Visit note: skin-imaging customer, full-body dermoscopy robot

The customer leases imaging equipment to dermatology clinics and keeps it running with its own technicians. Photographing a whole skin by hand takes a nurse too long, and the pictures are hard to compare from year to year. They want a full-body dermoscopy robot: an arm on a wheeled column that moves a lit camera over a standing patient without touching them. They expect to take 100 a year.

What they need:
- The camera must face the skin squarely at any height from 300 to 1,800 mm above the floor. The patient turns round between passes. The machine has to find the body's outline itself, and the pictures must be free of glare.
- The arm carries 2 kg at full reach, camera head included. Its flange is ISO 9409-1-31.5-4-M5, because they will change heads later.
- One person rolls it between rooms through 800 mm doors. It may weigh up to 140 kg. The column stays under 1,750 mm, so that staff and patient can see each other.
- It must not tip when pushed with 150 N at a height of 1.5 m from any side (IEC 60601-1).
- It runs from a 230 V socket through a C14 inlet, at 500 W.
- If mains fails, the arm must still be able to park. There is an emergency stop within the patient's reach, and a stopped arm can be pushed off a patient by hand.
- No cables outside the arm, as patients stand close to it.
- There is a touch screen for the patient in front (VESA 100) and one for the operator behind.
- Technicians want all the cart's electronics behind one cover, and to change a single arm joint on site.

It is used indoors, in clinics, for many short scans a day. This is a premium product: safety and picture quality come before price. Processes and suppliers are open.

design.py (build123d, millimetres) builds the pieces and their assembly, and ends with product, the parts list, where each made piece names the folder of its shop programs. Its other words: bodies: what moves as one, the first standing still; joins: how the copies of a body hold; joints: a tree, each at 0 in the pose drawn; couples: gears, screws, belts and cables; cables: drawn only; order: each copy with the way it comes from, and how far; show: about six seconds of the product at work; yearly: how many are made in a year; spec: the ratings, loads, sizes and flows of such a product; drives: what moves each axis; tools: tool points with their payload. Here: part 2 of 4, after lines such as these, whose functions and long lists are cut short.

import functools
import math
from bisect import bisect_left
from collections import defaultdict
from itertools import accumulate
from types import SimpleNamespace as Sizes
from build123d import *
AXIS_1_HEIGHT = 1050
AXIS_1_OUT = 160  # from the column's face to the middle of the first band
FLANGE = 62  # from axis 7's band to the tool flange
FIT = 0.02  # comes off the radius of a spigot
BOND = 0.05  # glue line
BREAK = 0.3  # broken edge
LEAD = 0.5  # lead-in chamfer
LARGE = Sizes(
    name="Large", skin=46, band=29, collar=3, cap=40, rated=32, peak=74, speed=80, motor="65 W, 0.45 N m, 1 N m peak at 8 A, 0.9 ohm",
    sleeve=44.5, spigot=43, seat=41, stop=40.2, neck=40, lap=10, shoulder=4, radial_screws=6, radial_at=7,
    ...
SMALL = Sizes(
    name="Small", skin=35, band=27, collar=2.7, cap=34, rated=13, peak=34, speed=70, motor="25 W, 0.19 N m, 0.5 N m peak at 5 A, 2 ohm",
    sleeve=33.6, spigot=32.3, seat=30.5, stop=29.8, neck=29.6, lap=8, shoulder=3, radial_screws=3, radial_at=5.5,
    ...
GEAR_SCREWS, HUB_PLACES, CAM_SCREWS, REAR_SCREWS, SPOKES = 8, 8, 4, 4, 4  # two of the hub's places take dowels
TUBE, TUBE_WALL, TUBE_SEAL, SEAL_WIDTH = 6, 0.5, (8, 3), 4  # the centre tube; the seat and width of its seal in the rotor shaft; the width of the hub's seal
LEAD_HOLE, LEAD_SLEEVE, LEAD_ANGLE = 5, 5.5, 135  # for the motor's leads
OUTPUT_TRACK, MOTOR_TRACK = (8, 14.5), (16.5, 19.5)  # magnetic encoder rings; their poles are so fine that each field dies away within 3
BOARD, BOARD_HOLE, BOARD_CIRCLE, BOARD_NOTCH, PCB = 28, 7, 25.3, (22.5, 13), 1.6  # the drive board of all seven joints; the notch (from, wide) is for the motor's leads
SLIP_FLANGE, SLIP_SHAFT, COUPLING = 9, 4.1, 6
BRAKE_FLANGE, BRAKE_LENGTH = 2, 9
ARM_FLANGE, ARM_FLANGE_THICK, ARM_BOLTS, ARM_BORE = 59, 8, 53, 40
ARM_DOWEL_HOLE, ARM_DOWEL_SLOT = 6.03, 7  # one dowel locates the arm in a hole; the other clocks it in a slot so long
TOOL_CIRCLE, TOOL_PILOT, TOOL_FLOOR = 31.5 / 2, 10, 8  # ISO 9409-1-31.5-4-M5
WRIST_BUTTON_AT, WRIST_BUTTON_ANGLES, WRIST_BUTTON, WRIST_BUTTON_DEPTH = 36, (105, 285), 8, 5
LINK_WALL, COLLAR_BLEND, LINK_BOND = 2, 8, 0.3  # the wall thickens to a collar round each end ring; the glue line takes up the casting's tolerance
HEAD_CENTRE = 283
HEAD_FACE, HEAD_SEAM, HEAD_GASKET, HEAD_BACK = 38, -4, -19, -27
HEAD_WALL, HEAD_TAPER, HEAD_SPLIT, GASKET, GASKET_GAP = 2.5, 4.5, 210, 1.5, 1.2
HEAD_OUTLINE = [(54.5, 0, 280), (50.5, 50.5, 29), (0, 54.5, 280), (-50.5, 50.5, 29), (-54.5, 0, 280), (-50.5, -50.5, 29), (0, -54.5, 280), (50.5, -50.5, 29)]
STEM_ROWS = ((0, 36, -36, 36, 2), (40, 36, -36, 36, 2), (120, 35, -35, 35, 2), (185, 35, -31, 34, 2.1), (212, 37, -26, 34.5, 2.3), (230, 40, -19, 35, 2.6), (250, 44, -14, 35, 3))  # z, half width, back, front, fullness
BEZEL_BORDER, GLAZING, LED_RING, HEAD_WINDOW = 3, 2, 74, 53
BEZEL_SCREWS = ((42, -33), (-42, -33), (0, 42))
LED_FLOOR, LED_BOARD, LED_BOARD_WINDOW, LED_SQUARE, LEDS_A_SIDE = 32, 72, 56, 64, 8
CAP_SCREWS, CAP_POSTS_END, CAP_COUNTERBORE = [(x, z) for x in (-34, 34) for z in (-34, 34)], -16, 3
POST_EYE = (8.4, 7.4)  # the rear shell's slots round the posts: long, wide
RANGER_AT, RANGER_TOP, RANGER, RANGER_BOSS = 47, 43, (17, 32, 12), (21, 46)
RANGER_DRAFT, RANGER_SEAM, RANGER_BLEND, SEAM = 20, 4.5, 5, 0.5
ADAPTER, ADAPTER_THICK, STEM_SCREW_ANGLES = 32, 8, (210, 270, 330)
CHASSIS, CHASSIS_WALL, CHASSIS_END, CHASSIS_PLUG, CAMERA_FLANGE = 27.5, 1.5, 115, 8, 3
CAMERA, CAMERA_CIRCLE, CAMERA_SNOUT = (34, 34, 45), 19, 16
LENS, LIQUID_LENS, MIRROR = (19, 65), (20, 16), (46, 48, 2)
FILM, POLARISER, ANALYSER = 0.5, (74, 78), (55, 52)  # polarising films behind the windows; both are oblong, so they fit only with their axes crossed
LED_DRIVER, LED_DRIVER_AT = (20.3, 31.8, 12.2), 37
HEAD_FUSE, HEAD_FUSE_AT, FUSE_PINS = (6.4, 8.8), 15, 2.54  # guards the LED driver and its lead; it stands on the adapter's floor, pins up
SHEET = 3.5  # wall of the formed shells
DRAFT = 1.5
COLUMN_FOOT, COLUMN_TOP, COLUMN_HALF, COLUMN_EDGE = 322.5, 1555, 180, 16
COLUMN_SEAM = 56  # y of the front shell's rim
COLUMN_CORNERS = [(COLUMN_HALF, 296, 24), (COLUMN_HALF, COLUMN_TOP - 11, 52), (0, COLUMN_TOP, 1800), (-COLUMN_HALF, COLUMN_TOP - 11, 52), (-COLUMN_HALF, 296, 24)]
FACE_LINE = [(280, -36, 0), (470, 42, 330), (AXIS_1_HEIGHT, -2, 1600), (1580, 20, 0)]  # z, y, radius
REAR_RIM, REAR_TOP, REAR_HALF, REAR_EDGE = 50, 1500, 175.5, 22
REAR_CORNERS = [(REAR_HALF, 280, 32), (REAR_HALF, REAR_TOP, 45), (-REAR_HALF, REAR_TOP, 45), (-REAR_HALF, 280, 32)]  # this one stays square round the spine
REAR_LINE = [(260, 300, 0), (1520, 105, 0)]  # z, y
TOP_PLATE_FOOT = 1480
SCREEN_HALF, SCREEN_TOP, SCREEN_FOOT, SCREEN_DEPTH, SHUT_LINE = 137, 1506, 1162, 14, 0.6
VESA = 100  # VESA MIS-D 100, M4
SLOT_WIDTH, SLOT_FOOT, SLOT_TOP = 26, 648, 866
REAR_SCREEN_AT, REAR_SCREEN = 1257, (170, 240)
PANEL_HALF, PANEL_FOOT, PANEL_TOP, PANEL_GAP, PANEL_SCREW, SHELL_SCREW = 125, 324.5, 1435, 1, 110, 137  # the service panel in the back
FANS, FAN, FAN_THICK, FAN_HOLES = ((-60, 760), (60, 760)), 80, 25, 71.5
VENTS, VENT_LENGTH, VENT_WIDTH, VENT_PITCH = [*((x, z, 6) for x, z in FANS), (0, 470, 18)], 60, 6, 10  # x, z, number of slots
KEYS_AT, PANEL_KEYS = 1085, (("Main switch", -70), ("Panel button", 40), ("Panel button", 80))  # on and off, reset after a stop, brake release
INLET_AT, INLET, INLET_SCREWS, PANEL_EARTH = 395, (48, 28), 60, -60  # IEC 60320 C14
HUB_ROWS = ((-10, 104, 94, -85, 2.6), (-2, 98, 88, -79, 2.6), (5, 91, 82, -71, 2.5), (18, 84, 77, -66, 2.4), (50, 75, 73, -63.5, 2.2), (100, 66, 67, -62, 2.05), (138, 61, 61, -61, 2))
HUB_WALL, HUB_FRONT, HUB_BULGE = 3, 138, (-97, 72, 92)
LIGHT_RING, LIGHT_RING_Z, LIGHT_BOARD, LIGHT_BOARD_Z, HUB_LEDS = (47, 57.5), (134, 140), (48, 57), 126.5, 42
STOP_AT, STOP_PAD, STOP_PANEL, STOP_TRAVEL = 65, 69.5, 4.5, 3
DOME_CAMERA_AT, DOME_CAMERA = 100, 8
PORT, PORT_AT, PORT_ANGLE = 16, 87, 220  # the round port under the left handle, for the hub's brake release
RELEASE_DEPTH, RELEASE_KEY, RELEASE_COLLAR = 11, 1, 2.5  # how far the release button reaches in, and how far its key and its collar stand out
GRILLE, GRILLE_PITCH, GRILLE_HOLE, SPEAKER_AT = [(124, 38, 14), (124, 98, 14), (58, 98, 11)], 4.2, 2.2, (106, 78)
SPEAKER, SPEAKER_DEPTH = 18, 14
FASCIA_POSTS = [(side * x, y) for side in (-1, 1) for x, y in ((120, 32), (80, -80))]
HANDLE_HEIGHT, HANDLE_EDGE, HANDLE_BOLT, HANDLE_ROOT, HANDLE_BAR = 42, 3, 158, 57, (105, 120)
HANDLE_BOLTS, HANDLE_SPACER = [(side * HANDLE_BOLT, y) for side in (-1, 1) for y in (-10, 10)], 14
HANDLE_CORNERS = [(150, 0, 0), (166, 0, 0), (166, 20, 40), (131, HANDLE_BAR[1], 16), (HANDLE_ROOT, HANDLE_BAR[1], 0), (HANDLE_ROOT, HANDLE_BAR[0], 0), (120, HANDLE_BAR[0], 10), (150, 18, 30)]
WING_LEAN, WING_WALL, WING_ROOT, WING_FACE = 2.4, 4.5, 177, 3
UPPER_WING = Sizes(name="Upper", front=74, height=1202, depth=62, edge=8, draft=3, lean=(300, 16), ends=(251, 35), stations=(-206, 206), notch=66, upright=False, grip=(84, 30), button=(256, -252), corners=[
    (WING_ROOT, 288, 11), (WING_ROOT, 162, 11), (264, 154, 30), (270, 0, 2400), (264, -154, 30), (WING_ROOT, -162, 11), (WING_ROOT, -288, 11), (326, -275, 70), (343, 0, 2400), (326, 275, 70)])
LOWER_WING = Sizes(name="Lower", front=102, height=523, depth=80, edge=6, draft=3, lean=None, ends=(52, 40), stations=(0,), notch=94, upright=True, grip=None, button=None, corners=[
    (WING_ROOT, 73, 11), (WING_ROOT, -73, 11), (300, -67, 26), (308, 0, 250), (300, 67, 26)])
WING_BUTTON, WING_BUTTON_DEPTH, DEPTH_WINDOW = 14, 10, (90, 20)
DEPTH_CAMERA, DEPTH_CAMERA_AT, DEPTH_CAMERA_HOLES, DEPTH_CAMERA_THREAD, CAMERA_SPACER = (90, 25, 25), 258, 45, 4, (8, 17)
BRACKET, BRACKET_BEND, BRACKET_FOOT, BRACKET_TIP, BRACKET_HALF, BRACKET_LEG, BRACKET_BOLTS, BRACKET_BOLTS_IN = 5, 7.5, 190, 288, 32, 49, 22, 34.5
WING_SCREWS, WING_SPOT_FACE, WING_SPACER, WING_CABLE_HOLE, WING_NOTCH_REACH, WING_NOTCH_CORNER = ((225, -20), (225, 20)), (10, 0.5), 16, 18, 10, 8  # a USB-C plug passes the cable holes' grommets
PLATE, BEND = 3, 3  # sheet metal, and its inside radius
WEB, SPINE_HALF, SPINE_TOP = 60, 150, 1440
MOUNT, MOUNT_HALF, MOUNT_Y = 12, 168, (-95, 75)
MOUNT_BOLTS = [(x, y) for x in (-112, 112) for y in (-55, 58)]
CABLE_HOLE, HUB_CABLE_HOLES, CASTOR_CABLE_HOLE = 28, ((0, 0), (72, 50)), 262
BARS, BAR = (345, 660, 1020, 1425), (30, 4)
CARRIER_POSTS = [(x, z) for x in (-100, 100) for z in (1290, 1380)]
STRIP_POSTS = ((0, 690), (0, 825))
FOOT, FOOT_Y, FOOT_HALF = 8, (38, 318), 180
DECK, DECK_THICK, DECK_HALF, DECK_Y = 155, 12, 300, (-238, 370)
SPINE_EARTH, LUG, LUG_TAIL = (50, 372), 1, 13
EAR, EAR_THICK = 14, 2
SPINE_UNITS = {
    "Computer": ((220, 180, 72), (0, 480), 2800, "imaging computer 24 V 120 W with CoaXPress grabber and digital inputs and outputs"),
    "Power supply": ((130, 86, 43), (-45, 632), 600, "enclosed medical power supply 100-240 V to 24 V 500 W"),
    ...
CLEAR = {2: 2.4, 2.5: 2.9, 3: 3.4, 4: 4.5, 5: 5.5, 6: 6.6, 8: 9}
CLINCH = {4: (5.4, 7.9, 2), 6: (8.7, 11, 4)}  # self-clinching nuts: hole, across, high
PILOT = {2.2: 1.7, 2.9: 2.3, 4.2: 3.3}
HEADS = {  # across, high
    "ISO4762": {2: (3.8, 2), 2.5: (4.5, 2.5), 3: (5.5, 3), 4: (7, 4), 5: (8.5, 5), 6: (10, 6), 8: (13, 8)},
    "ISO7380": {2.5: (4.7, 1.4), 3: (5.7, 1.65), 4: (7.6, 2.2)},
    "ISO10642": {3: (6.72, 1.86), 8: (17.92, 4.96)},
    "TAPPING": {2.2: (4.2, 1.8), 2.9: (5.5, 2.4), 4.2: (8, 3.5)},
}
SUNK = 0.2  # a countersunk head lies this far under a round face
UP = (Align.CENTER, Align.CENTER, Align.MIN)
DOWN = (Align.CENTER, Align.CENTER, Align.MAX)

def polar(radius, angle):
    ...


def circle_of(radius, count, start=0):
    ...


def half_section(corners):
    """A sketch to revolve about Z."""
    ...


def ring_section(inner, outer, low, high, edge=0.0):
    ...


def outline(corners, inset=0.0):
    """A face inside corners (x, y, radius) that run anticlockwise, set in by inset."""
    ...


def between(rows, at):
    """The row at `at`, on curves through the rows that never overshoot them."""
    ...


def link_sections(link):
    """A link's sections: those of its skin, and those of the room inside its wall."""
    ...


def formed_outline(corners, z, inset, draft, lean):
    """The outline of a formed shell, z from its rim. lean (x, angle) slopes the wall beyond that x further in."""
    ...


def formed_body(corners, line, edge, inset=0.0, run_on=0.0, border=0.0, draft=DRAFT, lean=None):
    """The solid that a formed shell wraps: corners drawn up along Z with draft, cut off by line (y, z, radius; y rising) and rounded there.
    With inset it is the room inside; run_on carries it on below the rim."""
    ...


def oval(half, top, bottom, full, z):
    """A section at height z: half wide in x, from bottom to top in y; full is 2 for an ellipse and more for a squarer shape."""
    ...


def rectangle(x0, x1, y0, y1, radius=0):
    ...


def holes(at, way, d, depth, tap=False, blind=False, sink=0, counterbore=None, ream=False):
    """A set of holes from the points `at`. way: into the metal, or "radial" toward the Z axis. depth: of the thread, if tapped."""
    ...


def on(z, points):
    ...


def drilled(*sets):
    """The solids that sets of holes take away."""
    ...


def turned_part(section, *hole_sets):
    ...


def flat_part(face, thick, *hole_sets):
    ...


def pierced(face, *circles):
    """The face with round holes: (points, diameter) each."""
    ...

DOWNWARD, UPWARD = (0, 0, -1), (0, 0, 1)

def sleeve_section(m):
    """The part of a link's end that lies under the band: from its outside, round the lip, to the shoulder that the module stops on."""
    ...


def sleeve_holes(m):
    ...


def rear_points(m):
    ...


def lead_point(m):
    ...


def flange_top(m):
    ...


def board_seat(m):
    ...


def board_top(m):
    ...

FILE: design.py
def make_gauge_foil(m):
    """Four strain gauges, one on each spoke, on one foil."""
    with BuildPart() as foil:
        with BuildSketch(Plane.XY.offset(flange_top(m))):
            Circle(m.windows[0] - 0.2)
            with PolarLocations(m.windows[1] / 2, SPOKES):
                Rectangle(m.windows[1], m.spoke - 3)
            Circle(m.hub + 0.4, mode=Mode.SUBTRACT)
        extrude(amount=0.4)
    return foil.part


def make_motor_encoder(m):
    inner, outer = MOTOR_TRACK
    return turned_part([(inner, m.track), (outer, m.track), (outer, m.shaft_end + 2), (m.shaft + FIT, m.shaft_end + 2), (m.shaft + FIT, m.shaft_end), (inner, m.shaft_end)])


def make_output_encoder(m):
    return turned_part(ring_section(TUBE + FIT, OUTPUT_TRACK[1], m.track, m.track + 2))


def make_brake(m=LARGE):
    face, body = m.housing_rear - m.shield, m.cover_pilot
    back, bore = face - BRAKE_LENGTH, m.bearing_seat + 2 + FIT
    return turned_part([(MOTOR_TRACK[1] + 1, back), (body, back, LEAD), (body, face - BRAKE_FLANGE), (m.neck, face - BRAKE_FLANGE), (m.neck, face), (bore, face, BREAK), (bore, face - 4.9),
                        (body - 2.5, face - 4.9), (body - 2.5, face - 6.1), (MOTOR_TRACK[1] + 1, face - 6.1)],
                       holes(on(face, rear_points(m)), DOWNWARD, CLEAR[m.rear_screw], BRAKE_FLANGE), holes(on(face, [lead_point(m)]), DOWNWARD, LEAD_HOLE + 0.2, BRAKE_FLANGE))


def make_brake_disc(m=LARGE):
    face, hub, rim = m.housing_rear - m.shield, m.shaft + 3, m.cover_pilot - 3
    return turned_part([(m.shaft + FIT, face - 7), (hub, face - 7), (hub, face - 6), (rim, face - 6), (rim, face - 5), (hub, face - 5), (hub, face - 2.5), (m.shaft + FIT, face - 2.5)])


def make_slip_ring(m):
    """Its collar sits in the drive board's hole."""
    back, collar, bore = board_top(m), BOARD_HOLE - BOND, SLIP_SHAFT + 0.05
    flange = [(SLIP_FLANGE, back), (SLIP_FLANGE, back - 1.5), (m.slip, back - 1.5)] if m.slip < SLIP_FLANGE else [(m.slip, back)]
    return turned_part([(bore, board_seat(m)), (collar, board_seat(m), BREAK), (collar, back), *flange, (m.slip, back - m.slip_length, LEAD), (0, back - m.slip_length), (0, back - 8), (bore, back - 8)])


def make_slip_ring_rotor(m):
    return turned_part([(0, board_top(m) - 7.7), (SLIP_SHAFT, board_top(m) - 7.7), (SLIP_SHAFT, m.track + COUPLING, LEAD), (0, m.track + COUPLING)])


def make_slip_ring_coupling():
    """A soft sleeve that drives the slip ring's rotor from the centre tube and takes up their run-out."""
    return turned_part(ring_section(SLIP_SHAFT - 0.1, TUBE - TUBE_WALL + 0.1, 0, COUPLING))


# ---------------------------------------------------------------- links
def link_seats(link, beyond):
    """The room for the end ring at each end of a link, carried on beyond the end."""
    seats = []
    for m, end in ((link.pitch, Plane((0, 0, 0), z_dir=(-1, 0, 0))), (link.roll, Plane((link.axis, 0, link.end)))):
        seat = m.spigot + LINK_BOND
        section = half_section([(0, beyond), (seat + 0.9, beyond), (seat + 0.9, LEAD), (seat, -0.4), (seat, -m.lap - 0.3), (0, -m.lap - 0.3)])
        seats.append(Solid.revolve(section, 360, Axis.Z).moved(end.location))
    return seats


def make_link(link):
    """A thin-walled casting in temper T6, with a seat for an end ring at each end."""
    skin, room = link_sections(link)
    with BuildPart() as shell:
        add(Solid.make_loft(skin))
        add(link_seats(link, 1), mode=Mode.SUBTRACT)
        add(Solid.make_loft(room), mode=Mode.SUBTRACT)
    return shell.part


ARM_FOOT = LARGE.band / 2 - AXIS_1_OUT - WEB + MOUNT  # the mounting face, from the first seam


def arm_base_section(m=LARGE):
    flange = ARM_FOOT + ARM_FLANGE_THICK
    return [(ARM_BORE, ARM_FOOT), (ARM_FLANGE, ARM_FOOT, LEAD), (ARM_FLANGE, flange, LEAD), (m.skin, flange), (m.skin, 0, BREAK), *sleeve_section(m), (m.stop, -m.lap - 4), (ARM_BORE, -m.lap - 6)]


def arm_bolt_points():
    return circle_of(ARM_BOLTS, 4, 45)


def arm_dowel_points():
    return circle_of(ARM_BOLTS - 2, 2)


def arm_base_holes():
    return [holes(on(ARM_FOOT, arm_bolt_points()), UPWARD, CLEAR[6], ARM_FLANGE_THICK), holes(on(ARM_FOOT, arm_dowel_points()[:1]), UPWARD, ARM_DOWEL_HOLE, ARM_FLANGE_THICK, ream=True), sleeve_holes(LARGE)]


def arm_base_slot():
    """It points at the other dowel's hole."""
    with BuildSketch() as slot:
        with Locations(arm_dowel_points()[1]):
            SlotOverall(ARM_DOWEL_SLOT, ARM_DOWEL_HOLE)
    return slot.sketch.face()


def make_arm_base():
    with BuildPart() as base:
        revolve(half_section(arm_base_section()), Axis.Z)
        add(drilled(*arm_base_holes()), mode=Mode.SUBTRACT)
        with BuildSketch(Plane.XY.offset(ARM_FOOT)):
            add(arm_base_slot())
        extrude(amount=ARM_FLANGE_THICK, mode=Mode.SUBTRACT)
    return base.part


TOOL_FACE = SMALL.band / 2 - FLANGE  # the tool flange, from axis 7's seam on the motor's side


def interface_section(m=SMALL):
    floor = TOOL_FACE + TOOL_FLOOR
    return [(TOOL_PILOT, TOOL_FACE, BREAK), (m.skin, TOOL_FACE, LEAD), (m.skin, 0, BREAK), *sleeve_section(m), (m.stop, floor), (TOOL_PILOT, floor, BREAK)]


def tool_points():
    return circle_of(TOOL_CIRCLE, 4, 45)


def interface_holes():
    buttons = on(-WRIST_BUTTON_AT, [polar(SMALL.skin, angle) for angle in WRIST_BUTTON_ANGLES])
    return [holes(on(TOOL_FACE, tool_points()), UPWARD, 5, TOOL_FLOOR, tap=True), holes([(TOOL_CIRCLE, 0, TOOL_FACE)], UPWARD, 4.98, TOOL_FLOOR, ream=True),
            sleeve_holes(SMALL), holes(buttons, "radial", WRIST_BUTTON, SMALL.skin - SMALL.stop)]


def make_tool_interface():
    return turned_part(interface_section(), *interface_holes())


def make_push_button(hole, depth):
    """A sealed key, with its panel's face at z = 0."""
    return turned_part([(0, -depth), (hole / 2 - BOND, -depth), (hole / 2 - BOND, 0), (hole / 2 + 0.8, 0), (hole / 2 + 0.8, 0.8), (hole / 2 - 0.8, 0.8), (hole / 2 - 0.8, 1.6, LEAD), (0, 1.6)])


# ---------------------------------------------------------------- head
def across_head(y):
    """The plane square to the line of sight at y: its x is across the stem, its y along it, and it faces backward."""
    return Plane((0, y, HEAD_CENTRE), (1, 0, 0), (0, -1, 0))


def head_inset(y):
    return (HEAD_FACE - y) * math.tan(math.radians(HEAD_TAPER))


def head_block(front, back, wall=0.0):
    with BuildPart() as block:
        extrude(across_head(front) * outline(HEAD_OUTLINE, head_inset(front) + wall), front - back, (0, -1, 0), taper=HEAD_TAPER)
    return block.part


def stem(wall=0.0):
    rows = [(z, *between(STEM_ROWS, z)) for z in (STEM_ROWS[-1][0] * k / 25 for k in range(26))]
    return Solid.make_loft([oval(half - wall, front - wall, back + wall, full, z) for z, half, back, front, full in rows])


def ranger_section(depth, inset=0.0):
    """The outline of the range sensor's boss, so far under its top."""
    wide, long = RANGER_BOSS
    face = outline(rectangle(-wide / 2, wide / 2, -long / 2, long / 2, 7), inset - depth * math.tan(math.radians(RANGER_DRAFT)))
    return Plane((0, RANGER_TOP - depth, RANGER_AT), (1, 0, 0), (0, -1, 0)) * face


@functools.cache
def head_hull():
    """Stem and head as one hollow body, open at the back."""
    with BuildPart() as hull:
        add(head_block(HEAD_FACE, HEAD_GASKET))
        fillet(hull.faces().sort_by(Axis.Y)[-1].edges(), 2)
        add(stem())
        extrude(ranger_section(0), 12, taper=-RANGER_DRAFT)
        fillet([edge for edge in hull.edges(Select.NEW) if edge.center().Y < RANGER_TOP - RANGER_SEAM], RANGER_BLEND)
        extrude(ranger_section(RANGER_SEAM, -1) - ranger_section(RANGER_SEAM, SEAM), SEAM, mode=Mode.SUBTRACT)
        add(head_block(LED_FLOOR - HEAD_WALL, HEAD_GASKET - 1, HEAD_WALL), mode=Mode.SUBTRACT)
        add(stem(HEAD_WALL + 0.3) & Pos(0, 0, ADAPTER_THICK + 2) * Solid.make_box(200, LED_FLOOR - HEAD_WALL + 104, STEM_ROWS[-1][0] - 14, Plane((-100, -100, 0))), mode=Mode.SUBTRACT)
        Cylinder(ADAPTER + 0.15, 2 * ADAPTER_THICK + 5, mode=Mode.SUBTRACT)
    return hull.part


def behind_seam(gap):
    return Solid.make_box(200, 100, 200, Plane((-100, HEAD_SEAM - gap - 100, HEAD_SPLIT + gap)))


def stem_screw_points(radius):
    return on(ADAPTER_THICK / 2 + 0.5, [polar(radius, angle) for angle in STEM_SCREW_ANGLES])


def make_head_shell():
    glass = HEAD_FACE - GLAZING
    with BuildPart() as shell:
        add(head_hull())
        add(behind_seam(0), mode=Mode.SUBTRACT)
        revolve(half_section(ring_section(CHASSIS + 0.3, STEM_ROWS[2][1] - 1.5, CHASSIS_END - 1, CHASSIS_END + 5, 1)), Axis.Z)  # steadies the shell on the camera plate
        extrude(across_head(HEAD_FACE) * outline(HEAD_OUTLINE, BEZEL_BORDER - 0.2), GLAZING, (0, -1, 0), mode=Mode.SUBTRACT)
        extrude(across_head(glass) * oblong(*POLARISER, 0.2), FILM, (0, -1, 0), mode=Mode.SUBTRACT)
        with BuildSketch(across_head(glass)):  # room for the LED board, round a baffle
            RectangleRounded(LED_BOARD + 0.8, LED_BOARD + 0.8, 1)
            RectangleRounded(LED_BOARD_WINDOW - 0.8, LED_BOARD_WINDOW - 0.8, 1, mode=Mode.SUBTRACT)
        extrude(amount=glass - LED_FLOOR, mode=Mode.SUBTRACT)
        with BuildSketch(across_head(glass)):  # the camera's window, and the way for the LED board's plug
            RectangleRounded(HEAD_WINDOW - 3, HEAD_WINDOW - 3, 1)
            with Locations((0, -LED_SQUARE / 2)):
                Rectangle(18, (LED_BOARD - LED_BOARD_WINDOW) / 2)
        extrude(amount=glass - LED_FLOOR + 2 * HEAD_WALL, mode=Mode.SUBTRACT)
        with BuildSketch(across_head(LED_FLOOR - 1)):
            with Locations(*CAP_SCREWS):
                Circle(3.5)
        extrude(amount=LED_FLOOR - 1 - CAP_POSTS_END)
        add(drilled(holes([(x, CAP_POSTS_END, HEAD_CENTRE + z) for x, z in CAP_SCREWS], (0, 1, 0), PILOT[2.9], 10, blind=True),
                    holes([(x, glass, HEAD_CENTRE + z) for x, z in BEZEL_SCREWS], (0, -1, 0), PILOT[2.2], 7),
                    holes(stem_screw_points(STEM_ROWS[0][1]), "radial", CLEAR[3], 4, sink=HEADS["ISO10642"][3][0] + 2 * SUNK)), mode=Mode.SUBTRACT)
        with BuildSketch(Plane((0, RANGER_TOP, RANGER_AT), (1, 0, 0), (0, -1, 0))):
            RectangleRounded(RANGER[0] + 0.3, RANGER[1] + 0.3, 5.15)
        extrude(amount=RANGER[2] + 1, mode=Mode.SUBTRACT)
    return shell.part


def make_head_rear_shell():
    with BuildPart() as shell:
        add(head_hull())
        with BuildSketch(across_head(HEAD_SEAM - 2)):  # eyes that centre it on the posts; their slots point at the middle and take up the prints' shrinkage
            with Locations(*[(1.3 * x, 1.3 * z) for x, z in CAP_SCREWS]):
                RectangleRounded(34, 34, 6)
            with PolarLocations(math.hypot(*CAP_SCREWS[0]), len(CAP_SCREWS), 45):
                SlotOverall(*POST_EYE, mode=Mode.SUBTRACT)
            add(outline(HEAD_OUTLINE, head_inset(HEAD_SEAM) + 1.5), mode=Mode.INTERSECT)
        extrude(amount=4)
        add(behind_seam(0), mode=Mode.INTERSECT)
        Box(200, 200, HEAD_SPLIT + 0.4, align=UP, mode=Mode.SUBTRACT)
    return shell.part


def head_gasket_face():
    return outline(HEAD_OUTLINE, head_inset(HEAD_GASKET) + 0.2).make_holes([outline(HEAD_OUTLINE, head_inset(HEAD_GASKET) + 3.4).outer_wire()])


def make_head_gasket():
    return flat_part(head_gasket_face(), GASKET)


MIRROR_SEAT = Plane((0, 0, HEAD_CENTRE), (1, 0, 0), (0, 1, -1))


def make_head_cap():
    """The back of the head, with the seat of the mirror."""
    rim = HEAD_GASKET - GASKET_GAP
    with BuildPart() as cap:
        add(head_block(rim, HEAD_BACK))
        fillet(cap.faces().sort_by(Axis.Y)[0].edges(), 3)
        add(head_block(rim + 1, HEAD_BACK + HEAD_WALL, 3.2), mode=Mode.SUBTRACT)
        with BuildSketch(across_head(CAP_POSTS_END)):
            with Locations(*CAP_SCREWS):
                Circle(3.5)
        extrude(amount=CAP_POSTS_END - rim)
        with BuildSketch(across_head(rim)):
            with Locations(*CAP_SCREWS):
                Circle(4.6)
        extrude(amount=rim - HEAD_BACK - 1.5)
        with BuildSketch(MIRROR_SEAT.offset(-MIRROR[2] - BOND)):
            Rectangle(MIRROR[0] - 6, MIRROR[1] - 4)
        extrude(amount=-3)
        reach, under = (MIRROR[1] / 2 - 3) / math.sqrt(2), (MIRROR[2] + 2) * math.sqrt(2)
        rib = [(HEAD_BACK + 1, HEAD_CENTRE - reach + under, 0), (-reach, HEAD_CENTRE - reach + under, 0), (reach - 3, HEAD_CENTRE + reach + under - 3, 0), (HEAD_BACK + 1, HEAD_CENTRE + reach + under - 3, 0)]
        for x in (-14, 14):
            extrude(Plane.YZ.offset(x) * outline(rib), 1.5, both=True)
        add(drilled(holes([(x, HEAD_BACK, HEAD_CENTRE + z) for x, z in CAP_SCREWS], (0, 1, 0), 3.2, CAP_POSTS_END - HEAD_BACK, counterbore=(6, CAP_COUNTERBORE))), mode=Mode.SUBTRACT)
    return cap.part


def square(size, radius=1.0):
    return outline(rectangle(-size / 2, size / 2, -size / 2, size / 2, radius))


def oblong(wide, long, play=0.0):
    return outline(rectangle(-wide / 2, wide / 2, -long / 2, long / 2, 1), -play)


def bezel_face():
    return pierced(outline(HEAD_OUTLINE, BEZEL_BORDER).make_holes([square(LED_RING + 0.3).outer_wire()]), (BEZEL_SCREWS, 2.5))


def make_bezel():
    return flat_part(bezel_face(), GLAZING)


def led_window_face():
    return square(LED_RING).make_holes([square(HEAD_WINDOW + 0.3).outer_wire()])


def make_led_window():
    return flat_part(led_window_face(), GLAZING)


def make_camera_window():
    return flat_part(square(HEAD_WINDOW), GLAZING)


def polariser_face():
    return oblong(*POLARISER).make_holes([oblong(*ANALYSER, 0.1).outer_wire()])


def make_light_polariser():
    """Its axis lies along the stem."""
    return flat_part(polariser_face(), FILM)


def make_analyser():
    """Its axis lies across the stem."""
    return flat_part(oblong(*ANALYSER), FILM)


def make_led_driver():
    with BuildPart() as driver:
        Box(*LED_DRIVER, align=UP)
    return driver.part


def make_head_fuse():
    """Its two pins are soldered to the leads and sleeved; they are drawn as the leads' ends"""
    with BuildPart() as fuse:
        Cylinder(HEAD_FUSE[0] / 2, HEAD_FUSE[1], align=UP)
    return fuse.part

def make_led_board():
    return flat_part(square(LED_BOARD).make_holes([square(LED_BOARD_WINDOW).outer_wire()]), PCB)


def make_mirror():
    with BuildPart() as mirror_glass:
        Box(*MIRROR, align=DOWN)
    return mirror_glass.part


def make_range_sensor():
    with BuildPart() as sensor:
        with BuildSketch():
            RectangleRounded(*RANGER[:2], 5)
        extrude(amount=-RANGER[2])
        with Locations((-2, -7), (-2, 7)):
            Cylinder(3, 3, align=DOWN, mode=Mode.SUBTRACT)
        with Locations((-2, 0)):
            Box(2.5, 7, 2, align=DOWN, mode=Mode.SUBTRACT)
    return sensor.part


ADAPTER_FLOOR = 6


def adapter_section():
    spigot, top = CHASSIS - CHASSIS_WALL - BOND, ADAPTER_THICK + CHASSIS_PLUG
    return [(6, -2, LEAD), (TOOL_PILOT - FIT, -2, BREAK), (TOOL_PILOT - FIT, 0), (ADAPTER, 0, BREAK), (ADAPTER, ADAPTER_THICK, LEAD), (spigot, ADAPTER_THICK), (spigot, top, LEAD),
            (spigot - 2.5, top), (spigot - 2.5, ADAPTER_FLOOR), (6, ADAPTER_FLOOR, LEAD)]


def adapter_holes():
    return [holes(on(0, tool_points()), UPWARD, CLEAR[5], ADAPTER_FLOOR), holes([(TOOL_CIRCLE, 0, 0)], UPWARD, 5.03, ADAPTER_FLOOR, ream=True),
            holes(stem_screw_points(ADAPTER), "radial", 3, 5.2, tap=True, blind=True)]


def make_head_adapter():
    return turned_part(adapter_section(), *adapter_holes())


def plug_points(radius):
    return on(CHASSIS_END - CHASSIS_PLUG / 2, circle_of(radius, 3, 0))


def chassis_holes():
    return [holes(plug_points(CHASSIS), "radial", CLEAR[3], CHASSIS_WALL), holes([(0, CHASSIS, RANGER_AT)], "radial", LEAD_HOLE, CHASSIS_WALL + 0.5)]


def chassis_section():
    return ring_section(CHASSIS - CHASSIS_WALL, CHASSIS, ADAPTER_THICK, CHASSIS_END, BREAK)


def make_chassis_tube():
    return turned_part(chassis_section(), *chassis_holes())


CAMERA_FACE, CAMERA_PLATE_TOP = CHASSIS_END - CHASSIS_PLUG, CHASSIS_END + CAMERA_FLANGE
PLATE_CABLE_HOLE = (0, 21.5)


def camera_points():
    return circle_of(CAMERA_CIRCLE, 4, 45)


def camera_plate_section():
    plug = CHASSIS - CHASSIS_WALL - BOND
    return [(15, CAMERA_FACE, BREAK), (plug, CAMERA_FACE, LEAD), (plug, CHASSIS_END), (CHASSIS, CHASSIS_END), (CHASSIS, CAMERA_PLATE_TOP, BREAK), (15, CAMERA_PLATE_TOP, BREAK)]


def camera_plate_holes():
    thick = CAMERA_PLATE_TOP - CAMERA_FACE
    return [holes(on(CAMERA_PLATE_TOP, camera_points()), DOWNWARD, CLEAR[3], thick), holes(on(CAMERA_PLATE_TOP, [PLATE_CABLE_HOLE]), DOWNWARD, LEAD_HOLE, thick),
            holes(plug_points(CHASSIS - CHASSIS_WALL - BOND), "radial", 3, 5.5, tap=True, blind=True)]


def make_camera_plate():
    return turned_part(camera_plate_section(), *camera_plate_holes())


C_MOUNT, FILTER_THREAD, OPTICS_THREAD = 25.4, 34, 4  # C-mount: 1 inch, 32 threads an inch; filter thread M34 x 0.5


def make_camera():
    with BuildPart() as camera:
        Box(*CAMERA, align=DOWN)
        chamfer(camera.edges().filter_by(Axis.Z), 1)
        Cylinder(14.95, CAMERA_SNOUT, align=UP)
        Cylinder(C_MOUNT / 2, CAMERA_SNOUT, align=UP, mode=Mode.SUBTRACT)
        add(drilled(holes(on(0, camera_points()), DOWNWARD, 3, 7, blind=True)), mode=Mode.SUBTRACT)
    return camera.part


def make_optic(radius, length, male):
    """A barrel that screws onto the one before it, with a filter thread in front."""
    seat, front = FILTER_THREAD / 2, length - min(OPTICS_THREAD + 1, length / 2)
    return turned_part([(0, -OPTICS_THREAD), (male / 2, -OPTICS_THREAD), (male / 2, 0), (radius, 0, LEAD), (radius, length), (seat, length), (seat, front), (0, front)])


# ---------------------------------------------------------------- column shells: drawn as they are formed, with y up the column and z along the draw
FRONT = Plane((0, COLUMN_SEAM, 0), (1, 0, 0), (0, -1, 0)).location
REAR = Plane((0, REAR_RIM, 0), (-1, 0, 0), (0, 1, 0)).location
HUB = Plane((0, 0, AXIS_1_HEIGHT), (1, 0, 0), (0, -1, 0)).location
SPINE = Plane((0, WEB, 0), (-1, 0, 0), (0, 1, 0)).location
FRONT_LINE = [(z, COLUMN_SEAM - y, radius) for z, y, radius in FACE_LINE]
BACK_LINE = [(z, y - REAR_RIM, radius) for z, y, radius in REAR_LINE]


def on_line(a, b, z):
    """The plane that lies on the straight from a to b (y, z) of a shell at height z, facing out."""
    slope = (b[1] - a[1]) / (b[0] - a[0])
    return Plane((0, z, a[1] + slope * (z - a[0])), (1, 0, 0), (0, -slope, 1))


def on_back(z):
    return on_line(*BACK_LINE, z)


SCREEN_SEAT = on_line(*FRONT_LINE[2:], (SCREEN_TOP + SCREEN_FOOT) / 2)
SLOT_SEAT = on_line(*FRONT_LINE[1:3], (SLOT_TOP + SLOT_FOOT) / 2)


def front_shell_body(inset=0.0, run_on=0.0):
    return formed_body(COLUMN_CORNERS, FRONT_LINE, COLUMN_EDGE, inset, run_on)


def dish_face(half, top):
    """Square at the top and round about axis 1 below."""
    with BuildSketch() as dish:
        with BuildLine():
            Polyline((half, 0), (half, top), (-half, top), (-half, 0))
            ThreePointArc((-half, 0), (0, -half), (half, 0))
        make_face()
    return dish.sketch.face()


def front_openings():
    with BuildSketch() as openings:
        with Locations((0, AXIS_1_HEIGHT)):
            add(dish_face(SCREEN_HALF + SHUT_LINE, SCREEN_TOP + SHUT_LINE - AXIS_1_HEIGHT))
        fillet(openings.vertices().group_by(Axis.Y)[-1], 4.5)
        with Locations((0, (SLOT_TOP + SLOT_FOOT) / 2)):
            SlotOverall(SLOT_TOP - SLOT_FOOT, SLOT_WIDTH, rotation=90)
        with Locations((-HANDLE_BOLT, AXIS_1_HEIGHT), (HANDLE_BOLT, AXIS_1_HEIGHT)):
            SlotCenterToCenter(2 * HANDLE_BOLTS[-1][1], HANDLE_SPACER + 1.5, rotation=90)
    return openings.sketch.faces()


def make_front_shell():
    with BuildPart() as shell:
        add(front_shell_body())
        add(front_shell_body(SHEET, 1), mode=Mode.SUBTRACT)
        split(bisect_by=Plane((0, COLUMN_FOOT, 0), z_dir=(0, 1, 0)))
        extrude(front_openings(), 100, UPWARD, mode=Mode.SUBTRACT)
    return shell.part


def rear_shell_body(inset=0.0, run_on=0.0):
    return formed_body(REAR_CORNERS, BACK_LINE, REAR_EDGE, inset, run_on)


def along_back(z):
    """Height z as a distance along the rear shell's back wall."""
    return (on_back(z).origin - on_back(0).origin).length


def fan_screw_points():
    return [(x + side * FAN_HOLES / 2, along_back(z) + side * FAN_HOLES / 2) for x, z in FANS for side in (-1, 1)]


POD_SCREWS = [(x, y) for x in (-65, 65) for y in (-75, 75)]


def bar_screw_points(x):
    return [(side * x, along_back(z)) for z in BARS for side in (-1, 1)]


def inlet_screw_points():
    return [(side * INLET_SCREWS / 2, along_back(INLET_AT)) for side in (-1, 1)]


def panel_opening():
    """In the rear shell's back wall; it runs out at the foot."""
    half = PANEL_HALF + PANEL_GAP
    return outline(rectangle(-half, half, along_back(PANEL_FOOT) - 20, along_back(PANEL_TOP) + PANEL_GAP, 6 + PANEL_GAP))


def panel_face():
    pod, inlet = along_back(REAR_SCREEN_AT), along_back(INLET_AT)
    with BuildSketch() as panel:
        add(outline(rectangle(-PANEL_HALF, PANEL_HALF, along_back(PANEL_FOOT), along_back(PANEL_TOP), 6)))
        for x, z, count in VENTS:
            with Locations((x, along_back(z))):
                with GridLocations(VENT_PITCH, 1, count, 1):
                    SlotOverall(VENT_LENGTH, VENT_WIDTH, rotation=90, mode=Mode.SUBTRACT)
        with Locations((0, inlet)):
            RectangleRounded(INLET[0] + 1, INLET[1] + 1, 3, mode=Mode.SUBTRACT)
    screw_holes = [*bar_screw_points(PANEL_SCREW), *[(x, pod + y) for x, y in POD_SCREWS], *fan_screw_points(), *inlet_screw_points()]
    return pierced(panel.sketch.face(), (screw_holes, 5), ([(PANEL_EARTH, inlet)], CLEAR[4]), ([(0, pod)], CABLE_HOLE), ([(x, along_back(KEYS_AT)) for _, x in PANEL_KEYS], STOP_HOLE))


def make_rear_panel():
    """Carries inlet, fans, keys and operator's screen; behind it lie the battery, all electronics, and the screws of the front screen and the fascia."""
    return flat_part(panel_face(), PLATE)


def wing_frame(wing, side):
    """x out along the wing, z back from its face."""
    return Pos(0, wing.front, wing.height) * Rot(WING_LEAN, 0, 0) * Plane((0, 0, 0), (side, 0, 0), (0, 1, 0)).location


def bracket_frames(wing, side):
    """One for each bracket, on the inside of the wing's back wall."""
    return [wing_frame(wing, side) * Pos(0, station, wing.depth - WING_WALL) for station in wing.stations]


def bracket_bolts(x):
    """Where the brackets' bolts cross the planes +x and -x, in the product's frame."""
    return [(frame * Pos(x, y, -BRACKET_BOLTS_IN)).position for side in (-1, 1) for wing in (UPPER_WING, LOWER_WING) for frame in bracket_frames(wing, side) for y in (-BRACKET_BOLTS, BRACKET_BOLTS)]


def side_holes(frame, x, d, depth, cables=False, **how):
    """Holes in both sides for the brackets' bolts, or for the cables that run between each pair."""
    points = [(frame.inverse() * Pos(p)).position for p in bracket_bolts(x)]
    if cables:
        points = [(a + b) / 2 for a, b in zip(points[::2], points[1::2])]
    return [holes([p for p in points if p.X * side > 0], (-side, 0, 0), d, depth, **how) for side in (-1, 1)]


def rear_shell_holes():
    """For its own screws, for a key to the handles' screws, and for the wings' spacers and cables."""
    wall, keyholes = on_back(0), [on_back(AXIS_1_HEIGHT + y).origin + Vector(x, 0, 1) for x, y in HANDLE_BOLTS]
    return [holes([wall.from_local_coords(p) for p in on(0, bar_screw_points(SHELL_SCREW))], -wall.z_dir, 5, SHEET), holes(keyholes, DOWNWARD, 8, 11),
            *side_holes(REAR, REAR_HALF, WING_SPACER + 2, 9), *side_holes(REAR, REAR_HALF, WING_CABLE_HOLE, 9, cables=True)]


def make_rear_shell():
    with BuildPart() as shell:
        add(rear_shell_body())
        add(rear_shell_body(SHEET, 1), mode=Mode.SUBTRACT)
        split(bisect_by=Plane((0, COLUMN_FOOT, 0), z_dir=(0, 1, 0)))
        extrude(on_back(0) * panel_opening(), 2 * SHEET, both=True, mode=Mode.SUBTRACT)
        add(drilled(*rear_shell_holes()), mode=Mode.SUBTRACT)
    return shell.part


def top_plate_face():
    with BuildSketch() as plate:
        add(outline(COLUMN_CORNERS, SHEET + 0.2))
        add(outline(REAR_CORNERS, -0.6), mode=Mode.SUBTRACT)
        Rectangle(400, 2 * TOP_PLATE_FOOT, mode=Mode.SUBTRACT)
    return plate.sketch.face()


def make_top_plate():
    return flat_part(top_plate_face(), PLATE)


def vesa_points():
    return [(x, y) for x in (-VESA / 2, VESA / 2) for y in (-VESA / 2, VESA / 2)]


def make_screen():
    high = SCREEN_TOP - SCREEN_FOOT
    with BuildPart() as screen:
        with BuildSketch():
            add(outline([(SCREEN_HALF, -high / 2, 1), (SCREEN_HALF, high / 2, 4), (-SCREEN_HALF, high / 2, 4), (-SCREEN_HALF, -high / 2, 1)]))
        extrude(amount=-2.5)
        Box(2 * SCREEN_HALF - 16, high - 16, SCREEN_DEPTH, align=DOWN)
        add(drilled(holes(on(-SCREEN_DEPTH, vesa_points()), UPWARD, 4, 8, blind=True)), mode=Mode.SUBTRACT)
    return screen.part


WEB_IN_FRONT = COLUMN_SEAM - WEB  # the spine's web in the front shell's frame
CARRIER_THICK = 4


def make_screen_carrier():
    """Bonded inside the front shell on both sides of the screen, and screwed to the spine."""
    reach = COLUMN_HALF - COLUMN_EDGE - 4
    with BuildPart() as carrier:
        with BuildSketch(SCREEN_SEAT.offset(-SCREEN_DEPTH)):
            RectangleRounded(2 * reach, VESA + 16, 6)
            RectangleRounded(VESA - 16, VESA - 16, 10, mode=Mode.SUBTRACT)
            with GridLocations(2 * VESA + 2, 1, 2, 1):
                RectangleRounded(VESA - 24, VESA - 36, 10, mode=Mode.SUBTRACT)
            with Locations(*vesa_points()):
                Circle(CLEAR[4] / 2, mode=Mode.SUBTRACT)
        extrude(amount=-CARRIER_THICK)
        with BuildSketch(SCREEN_SEAT.offset(-SCREEN_DEPTH)):
            with Locations((9 - reach, 0), (reach - 9, 0)):
                RectangleRounded(18, VESA + 16, 6)
                RectangleRounded(12, VESA + 10, 3, mode=Mode.SUBTRACT)
        extrude(amount=SCREEN_DEPTH - SHEET - BOND)
        for x, z in CARRIER_POSTS:
            with Locations((x, z, WEB_IN_FRONT)):
                Cylinder(7, on_line(*FRONT_LINE[2:], z).origin.Z - SCREEN_DEPTH - 2 - WEB_IN_FRONT, align=UP)
        add(drilled(holes(on(WEB_IN_FRONT, CARRIER_POSTS), UPWARD, PILOT[4.2], 15, blind=True)), mode=Mode.SUBTRACT)
    return carrier.part


def make_slot_strip():
    """The grey floor of the slot, which also ties the front shell's lower half to the spine."""
    length = SLOT_TOP - SLOT_FOOT
    with BuildPart() as strip:
        with BuildSketch(SLOT_SEAT.offset(-SHEET - BOND)):
            SlotOverall(length + 34, SLOT_WIDTH + 34, rotation=90)
        extrude(amount=-5)
        with BuildSketch(SLOT_SEAT.offset(-SHEET - BOND)):
            SlotOverall(length, SLOT_WIDTH, rotation=90)
        extrude(amount=-2, mode=Mode.SUBTRACT)
        for x, z in STRIP_POSTS:
            with Locations((x, z, WEB_IN_FRONT)):
                Cylinder(8, on_line(*FRONT_LINE[1:3], z).origin.Z - SHEET - 3.8 - WEB_IN_FRONT, align=UP)
        add(drilled(holes(on(WEB_IN_FRONT, STRIP_POSTS), UPWARD, PILOT[4.2], 15, blind=True)), mode=Mode.SUBTRACT)
    return strip.part


POD_FACE = Plane((0, 0, 24), (1, 0, 0), Rot(5.5, 0, 0).z_axis.direction)
TABLET, POD_WALL, BOSS_WALL, BOSS_DRAFT = 6, 2.5, 2.4, 0.6
INSERT, INSERT_LENGTH = 5.6, 8  # heat-set, M4


def screw_boss(hole, high):
    """A post, cored to its root."""
    draft = high * math.tan(math.radians(BOSS_DRAFT))
    with BuildPart() as boss:
        Cone(hole / 2 + BOSS_WALL, hole / 2 + BOSS_WALL + draft, high, align=UP)
        Cone(hole / 2, hole / 2 - draft, high, align=UP, mode=Mode.SUBTRACT)
    return boss.part


def make_threaded_insert():
    return turned_part([(2, 0), (INSERT / 2 + 0.02, 0), (INSERT / 2 - 0.06, INSERT_LENGTH), (2, INSERT_LENGTH)])


def pod_body(wall=0.0):
    wide, high = REAR_SCREEN
    with BuildPart() as wedge:
        extrude(outline(rectangle(-wide / 2, wide / 2, -high / 2, high / 2, 14), wall), 40, UPWARD, taper=DRAFT)
        split(bisect_by=POD_FACE.offset(-wall), keep=Keep.BOTTOM)
    return wedge.part


def make_screen_pod():
    """A wedge on the column's back that stands the operator's screen more upright."""
    with BuildPart() as pod:
        with Locations(*POD_SCREWS):
            add(screw_boss(PILOT[4.2], 40))
        split(bisect_by=POD_FACE.offset(-1), keep=Keep.BOTTOM)
        add(pod_body() - pod_body(POD_WALL))
        Cone(12.6, 12, 30, align=UP, mode=Mode.SUBTRACT)
    return pod.part


def make_rear_screen():
    wide, high = REAR_SCREEN
    return flat_part(outline(rectangle(-wide / 2, wide / 2, -high / 2, high / 2, 14), 2), TABLET)


def make_fan():
    with BuildPart() as fan:
        extrude(square(FAN, 4), FAN_THICK, DOWNWARD)
        with BuildSketch():
            Circle(FAN / 2 - 2)
            Circle(15, mode=Mode.SUBTRACT)
            with PolarLocations(FAN / 4, 7):
                Rectangle(FAN / 2, 7, mode=Mode.SUBTRACT)
        extrude(amount=-FAN_THICK, mode=Mode.SUBTRACT)
        with GridLocations(FAN_HOLES, FAN_HOLES, 2, 2):
            Cylinder(CLEAR[4] / 2, FAN_THICK, align=DOWN, mode=Mode.SUBTRACT)
    return fan.part


INLET_FLANGE, INLET_DEPTH = 3, 40


def make_mains_inlet():
    with BuildPart() as inlet:
        with BuildSketch():
            RectangleRounded(INLET_SCREWS + 12, INLET[1] + 8, 5)
            with Locations((-INLET_SCREWS / 2, 0), (INLET_SCREWS / 2, 0)):
                Circle(CLEAR[4] / 2, mode=Mode.SUBTRACT)
        extrude(amount=INLET_FLANGE)
        with BuildSketch():
            RectangleRounded(*INLET, 3)
        extrude(amount=-INLET_DEPTH)
        with Locations((-9, 0, INLET_FLANGE)):
            Box(24.5, 16.5, 16, align=DOWN, mode=Mode.SUBTRACT)
        with Locations((15, 0, INLET_FLANGE)):
            Box(11, 19, 3, align=UP)
    return inlet.part


# ---------------------------------------------------------------- hub
def behind_face(depth):
    """All that lies more than depth behind the column's face, in the hub's frame."""
    line = [(z - AXIS_1_HEIGHT, -y, radius) for z, y, radius in FACE_LINE]
    with BuildPart() as behind:
        extrude(Plane.YZ * outline([(line[0][0], -200, 0), (line[-1][0], -200, 0), *line[::-1]], depth), 200, both=True)
    return behind.part


def barrel(wall=0.0):
    heights = (-10, -4, 2, 9, 17, 27, 39, 53, 69, 86, 103, 120, HUB_FRONT)
    return Solid.make_loft([oval(half - thick, top - thick, bottom + thick, full, z) for z in heights for half, top, bottom, full in [between(HUB_ROWS, z)] for thick in [wall * (1.5 if z < 10 else 1)]])


def grille_points():
    patch = outline(GRILLE)
    grid = [(SPEAKER_AT[0] + i * GRILLE_PITCH, SPEAKER_AT[1] + j * GRILLE_PITCH) for i in range(-8, 5) for j in range(-7, 5)]
    return [(side * x, y) for x, y in grid if patch.is_inside((x, y, 0)) for side in (-1, 1)]


DOME_BOSS, DOME_SEAT, FASCIA_TOP = -8, -1, SCREEN_FOOT - SHUT_LINE - AXIS_1_HEIGHT
STOP_SEAT, STOP_FLAT, STOP_HOLE = Plane((0, STOP_PAD, STOP_AT), (1, 0, 0), Rot(BOSS_DRAFT, 0, 0).y_axis.direction), 14, 16.2  # 16 mm hole of IEC 60947-5-1
HANDLE_WINDOW, HANDLE_WINDOW_FLOOR = (HANDLE_HEIGHT + 0.4, HANDLE_BAR[1] - HANDLE_BAR[0] + 0.4, 4), HANDLE_ROOT - 3


def speaker_seat(side):
    """On the back of the panel, behind a grille."""
    hit, normal = max(behind_face(HUB_WALL).find_intersection_points(Axis((side * SPEAKER_AT[0], SPEAKER_AT[1], 0), UPWARD)), key=lambda found: found[0].Z)
    return Plane(hit, (1, 0, 0), normal).offset(-0.12)


def port_seat():
    """On the barrel's skin, facing out."""
    way = Vector(polar(1, PORT_ANGLE))
    hit = max((hit for hit, _ in barrel().find_intersection_points(Axis((0, 0, PORT_AT), way))), key=way.dot)
    return Plane(hit, UPWARD, way)


def fascia_holes():
    """The port and the speakers' grilles."""
    seat = port_seat()
    return [holes([seat.offset(1.5).origin], -seat.z_dir, PORT, HUB_WALL + 4), holes(on(0, grille_points()), DOWNWARD, GRILLE_HOLE, -DOME_BOSS)]


@functools.cache
def fascia_bodies():
    """What the fascia and its mould are built from: the skin, the room behind it, the fittings in that room, and what the front half leaves open."""
    left, high, long = HUB_BULGE
    seat, behind_wall = LIGHT_BOARD_Z - HUB_WALL, behind_face(HUB_WALL)

    def bulge(wall):
        with BuildPart() as box:
            extrude(outline(rectangle(left, 0, -high / 2, high / 2, 9), wall).moved(Pos(0, 0, -10)), long + 10 - wall, UPWARD, taper=1)
            fillet(box.edges().group_by(Axis.Z)[-1], 6 - wall)
        return box.part

    with BuildPart() as skin:
        extrude(dish_face(SCREEN_HALF, FASCIA_TOP), WEB, DOWNWARD)
        add(behind_face(0), mode=Mode.INTERSECT)
        add([barrel(), bulge(0)])
    with BuildPart() as room:
        add(barrel(HUB_WALL))
        split(bisect_by=Plane.XY.offset(seat), keep=Keep.BOTTOM)
        add([bulge(HUB_WALL), behind_wall])
    with BuildPart() as fittings:
        with Locations(*on(MOUNT - WEB, FASCIA_POSTS)):
            add(screw_boss(INSERT, WEB - MOUNT))
        with Locations((0, DOME_CAMERA_AT, DOME_BOSS)):
            Cone(DOME_CAMERA + 2, DOME_CAMERA + 2.2, 8, align=UP)
        add(behind_face(1), mode=Mode.INTERSECT)
        extrude(STOP_SEAT.offset(-STOP_PANEL) * outline([(14, -40, 0), (13, 13, 0), (-13, 13, 0), (-14, -40, 0)]), 10, STOP_SEAT.z_dir)  # a flat for the stop button's nut
    with BuildPart() as openings:
        revolve(half_section([(0, seat), (LIGHT_BOARD[0], seat), (LIGHT_BOARD[0], LIGHT_BOARD_Z), (LIGHT_RING[1] + 0.1, LIGHT_BOARD_Z), (LIGHT_RING[1] + 0.25, HUB_FRONT + 1), (0, HUB_FRONT + 1)]), Axis.Z)
        with Locations((0, LIGHT_BOARD[0] + 3.5, seat)):  # for the light board's plug
            Box(10, 9, HUB_WALL, align=UP)
        with Locations((0, DOME_CAMERA_AT, DOME_BOSS)):
            Cone(DOME_CAMERA + 0.05, DOME_CAMERA + 0.2, 11, align=UP)
        with BuildSketch(STOP_SEAT):  # a flat for the stop button, which runs out toward the front
            with Locations((0, -STOP_FLAT)):
                SlotCenterToCenter(2 * STOP_FLAT, 2 * STOP_FLAT, rotation=90)
        extrude(amount=10)
    return Sizes(skin=skin.part, room=room.part - fittings.part, openings=openings.part, parting=behind_wall)


def make_fascia():
    """The black panel under the screen, with the barrel round the arm's root."""
    bodies = fascia_bodies()
    with BuildPart() as fascia:
        add(bodies.skin)
        add(bodies.room, mode=Mode.SUBTRACT)
        add(bodies.openings, mode=Mode.SUBTRACT)
        for side in (-1, 1):  # windows for the handles' tenons
            with BuildSketch(Plane((side * HANDLE_WINDOW_FLOOR, 0, sum(HANDLE_BAR) / 2), (0, 1, 0), (side, 0, 0))):
                RectangleRounded(*HANDLE_WINDOW)
            extrude(amount=20, mode=Mode.SUBTRACT)
        with Locations(Plane(STOP_SEAT.origin, z_dir=(0, 1, 0))):
            Cylinder(STOP_HOLE / 2, 2 * STOP_PANEL + 2, mode=Mode.SUBTRACT)
        add(drilled(*fascia_holes()), mode=Mode.SUBTRACT)
    return fascia.part


def light_ring_section():
    (inner, outer), (low, high) = LIGHT_RING, LIGHT_RING_Z
    return [(inner, low, BREAK), (outer, low, BREAK), (outer, high, 1.5), (inner, high, BREAK)]


def make_light_ring():
    return turned_part(light_ring_section())


def make_light_board():
    return turned_part(ring_section(*LIGHT_BOARD, 0, PCB))


def handle_holes():
    return [holes([(x, 0, HANDLE_HEIGHT / 2 + y) for x, y in HANDLE_BOLTS if x > 0], (0, 1, 0), 6, 12, tap=True, blind=True)]


def make_handle():
    with BuildPart() as handle:
        extrude(outline(HANDLE_CORNERS), HANDLE_HEIGHT, UPWARD)
        chamfer(handle.edges().group_by(Axis.Z)[0] + handle.edges().group_by(Axis.Z)[-1], HANDLE_EDGE)
        add(drilled(*handle_holes()), mode=Mode.SUBTRACT)
    return handle.part


def make_spacer(screw, across, length):
    return turned_part(ring_section(CLEAR[screw] / 2, across / 2, 0, length))


STOP_THREAD, STOP_BEZEL, STOP_NUT = 16, 2, 5


def make_stop_switch():
    return turned_part([(0, -19), (STOP_THREAD / 2, -19), (STOP_THREAD / 2, 0), (12.5, 0), (12.5, STOP_BEZEL), (4.05, STOP_BEZEL), (4.05, -10), (0, -10)])


def make_stop_head():
    low = STOP_BEZEL + STOP_TRAVEL
    return turned_part([(0, -6), (4, -6), (4, low), (13.5, low, LEAD), (16, low + 15, 1), (8, low + 16), (0, low + 16)])


def make_stop_nut():
    return turned_part(ring_section(STOP_THREAD / 2, 10.5, 0, STOP_NUT, LEAD))


KEY_DEPTH = 22


def make_panel_key():
    return turned_part([(0, -KEY_DEPTH), (STOP_THREAD / 2, -KEY_DEPTH), (STOP_THREAD / 2, 0), (9.5, 0), (9.5, 1.5, LEAD), (6.5, 1.5), (6.5, 0.5), (0, 0.5)])


def make_release_button():
    """Its collar stands out past the key, against a chance press."""
    body = PORT / 2 - BOND
    return turned_part([(0, -RELEASE_DEPTH), (body, -RELEASE_DEPTH), (body, RELEASE_COLLAR, LEAD), (6, RELEASE_COLLAR), (6, RELEASE_KEY), (0, RELEASE_KEY)])


def make_speaker():
    return turned_part([(0, -SPEAKER_DEPTH), (10, -SPEAKER_DEPTH), (10, -7), (SPEAKER, -2), (SPEAKER, 0), (SPEAKER - 2.5, 0), (4, -4), (0, -3)])


def make_dome_camera():
    with BuildPart() as camera:
        Sphere(DOME_CAMERA - 1.5)
        Cylinder(DOME_CAMERA, 14, align=DOWN)
    return camera.part


# ---------------------------------------------------------------- wings
def wing_body(wing, inset=0.0, run_on=0.0):
    flat, slope = wing.ends
    tip = wing.corners[0][1] + 5
    low = wing.depth - (tip - flat) * math.tan(math.radians(slope))
    line = [(-tip, low, 0), (-flat, wing.depth, 25), (flat, wing.depth, 25), (tip, low, 0)]
    if wing.grip:
        half, deep = wing.grip
        line[2:2] = [(-half - 14, wing.depth, 16), (14 - half, wing.depth - deep, 12), (half - 14, wing.depth - deep, 12), (half + 14, wing.depth, 16)]
    return formed_body(wing.corners, line, wing.edge, inset, run_on, draft=wing.draft, lean=wing.lean)


def wing_holes(wing):
    return holes([(x, station + y, wing.depth) for station in wing.stations for x, y in WING_SCREWS], DOWNWARD, 5, WING_WALL, counterbore=WING_SPOT_FACE)


def make_wing_shell(wing):
    with BuildPart() as shell:
        add(wing_body(wing))
        add(wing_body(wing, WING_WALL, 1), mode=Mode.SUBTRACT)
        with BuildSketch():  # notches that let the shell slide off its brackets and cameras
            with Locations(*[(WING_ROOT, station) for station in wing.stations]):
                RectangleRounded(2 * (WING_NOTCH_REACH + WING_NOTCH_CORNER), wing.notch, WING_NOTCH_CORNER)
        extrude(amount=wing.depth - WING_WALL, mode=Mode.SUBTRACT)
        add(drilled(wing_holes(wing)), mode=Mode.SUBTRACT)
    return shell.part


def depth_window_face(play=0.0):
    with BuildSketch() as window:
        SlotOverall(*(size + 2 * play for size in DEPTH_WINDOW))
    return window.sketch.face()


def make_depth_window():
    return flat_part(depth_window_face(), WING_FACE)


def depth_camera_places(wing):
    return [Pos(DEPTH_CAMERA_AT, station) * Rot(0, 0, 90 * wing.upright) for station in wing.stations]


def wing_face(wing):
    face = formed_outline(wing.corners, WING_FACE, WING_WALL + 0.2, wing.draft, wing.lean)
    face = face.make_holes([(place * depth_window_face(0.1)).outer_wire() for place in depth_camera_places(wing)])
    return pierced(face, ([wing.button], WING_BUTTON)) if wing.button else face


def make_wing_face(wing):
    return flat_part(wing_face(wing), WING_FACE)


def depth_camera_points(upright):
    return [(DEPTH_CAMERA_AT, along) if upright else (DEPTH_CAMERA_AT + along, 0) for along in (-DEPTH_CAMERA_HOLES / 2, DEPTH_CAMERA_HOLES / 2)]


def bracket_holes():
    return [holes(on(0, depth_camera_points(False) + depth_camera_points(True)), DOWNWARD, CLEAR[3], BRACKET, sink=HEADS["ISO10642"][3][0] + 2 * SUNK),
            holes(on(0, WING_SCREWS), DOWNWARD, 4, BRACKET, tap=True),
            holes([(BRACKET_FOOT, y, -BRACKET_BOLTS_IN) for y in (-BRACKET_BOLTS, BRACKET_BOLTS)], (1, 0, 0), CLEAR[6], BRACKET),
            holes([(BRACKET_FOOT, 0, -BRACKET_BOLTS_IN)], (1, 0, 0), WING_CABLE_HOLE, BRACKET)]


def make_wing_bracket():
    inner = BRACKET_FOOT + BRACKET
    section = [(BRACKET_TIP, 0, 0), (BRACKET_FOOT, 0, BRACKET_BEND + BRACKET), (BRACKET_FOOT, -BRACKET_LEG, 0), (inner, -BRACKET_LEG, 0), (inner, -BRACKET, BRACKET_BEND), (BRACKET_TIP, -BRACKET, 0)]
    with BuildPart() as bracket:
        extrude(Plane.XZ * outline(section), BRACKET_HALF, both=True)
        add(drilled(*bracket_holes()), mode=Mode.SUBTRACT)
    return bracket.part


def make_depth_camera():
    with BuildPart() as camera:
        with BuildSketch():
            SlotOverall(*DEPTH_CAMERA[:2])
        extrude(amount=DEPTH_CAMERA[2])
        with Locations((0, 0, DEPTH_CAMERA[2])):
            with GridLocations(20, 1, 4, 1):
                Cylinder(5, 2, align=DOWN, mode=Mode.SUBTRACT)
        add(drilled(holes([(x * DEPTH_CAMERA_HOLES / 2, 0, 0) for x in (-1, 1)], UPWARD, 3, DEPTH_CAMERA_THREAD, blind=True)), mode=Mode.SUBTRACT)
    return camera.part

# ---------------------------------------------------------------- frame
SPINE_FOOT = DECK + DECK_THICK + FOOT


def flange_depth(z):
    """How far the spine's flanges reach back from the web's front: to the bars under the rear shell."""
    under = on_back(0).offset(-SHEET - BAR[1])
    return under.origin.Z - (z - under.origin.Y) * under.z_dir.Y / under.z_dir.Z + REAR_RIM - WEB


def ear_points(size, at):
    return [(at[0] + side * (size[0] + EAR) / 2, at[1]) for side in (-1, 1)]


def from_hub(points):
    return [(-x, AXIS_1_HEIGHT + y) for x, y in points]


def web_cable_points():
    return [*from_hub(HUB_CABLE_HOLES), (0, SCREEN_SEAT.origin.Y), (0, CASTOR_CABLE_HOLE)]


def web_openings():
    """Plain holes of the spine's web, as (points, diameter), in its own frame. The last four let a key through to the screen's screws."""
    return [(from_hub(MOUNT_BOLTS), CLEAR[8]), (from_hub(FASCIA_POSTS) + CARRIER_POSTS + list(STRIP_POSTS), 5),
            (web_cable_points(), CABLE_HOLE), ([(x, SCREEN_SEAT.origin.Y + y) for x, y in vesa_points()], 20)]


def flange_cable_holes():
    return side_holes(SPINE, SPINE_HALF, WING_CABLE_HOLE, PLATE, cables=True)


def spine_holes():
    """For clinch nuts: M4 in the web, M6 in the two flanges."""
    ears = [point for size, at, *_ in SPINE_UNITS.values() for point in ear_points(size, at)]
    return [holes([(-x, z, 0) for x, z in (*ears, SPINE_EARTH)], UPWARD, CLINCH[4][0], PLATE), *side_holes(SPINE, SPINE_HALF, CLINCH[6][0], PLATE)]
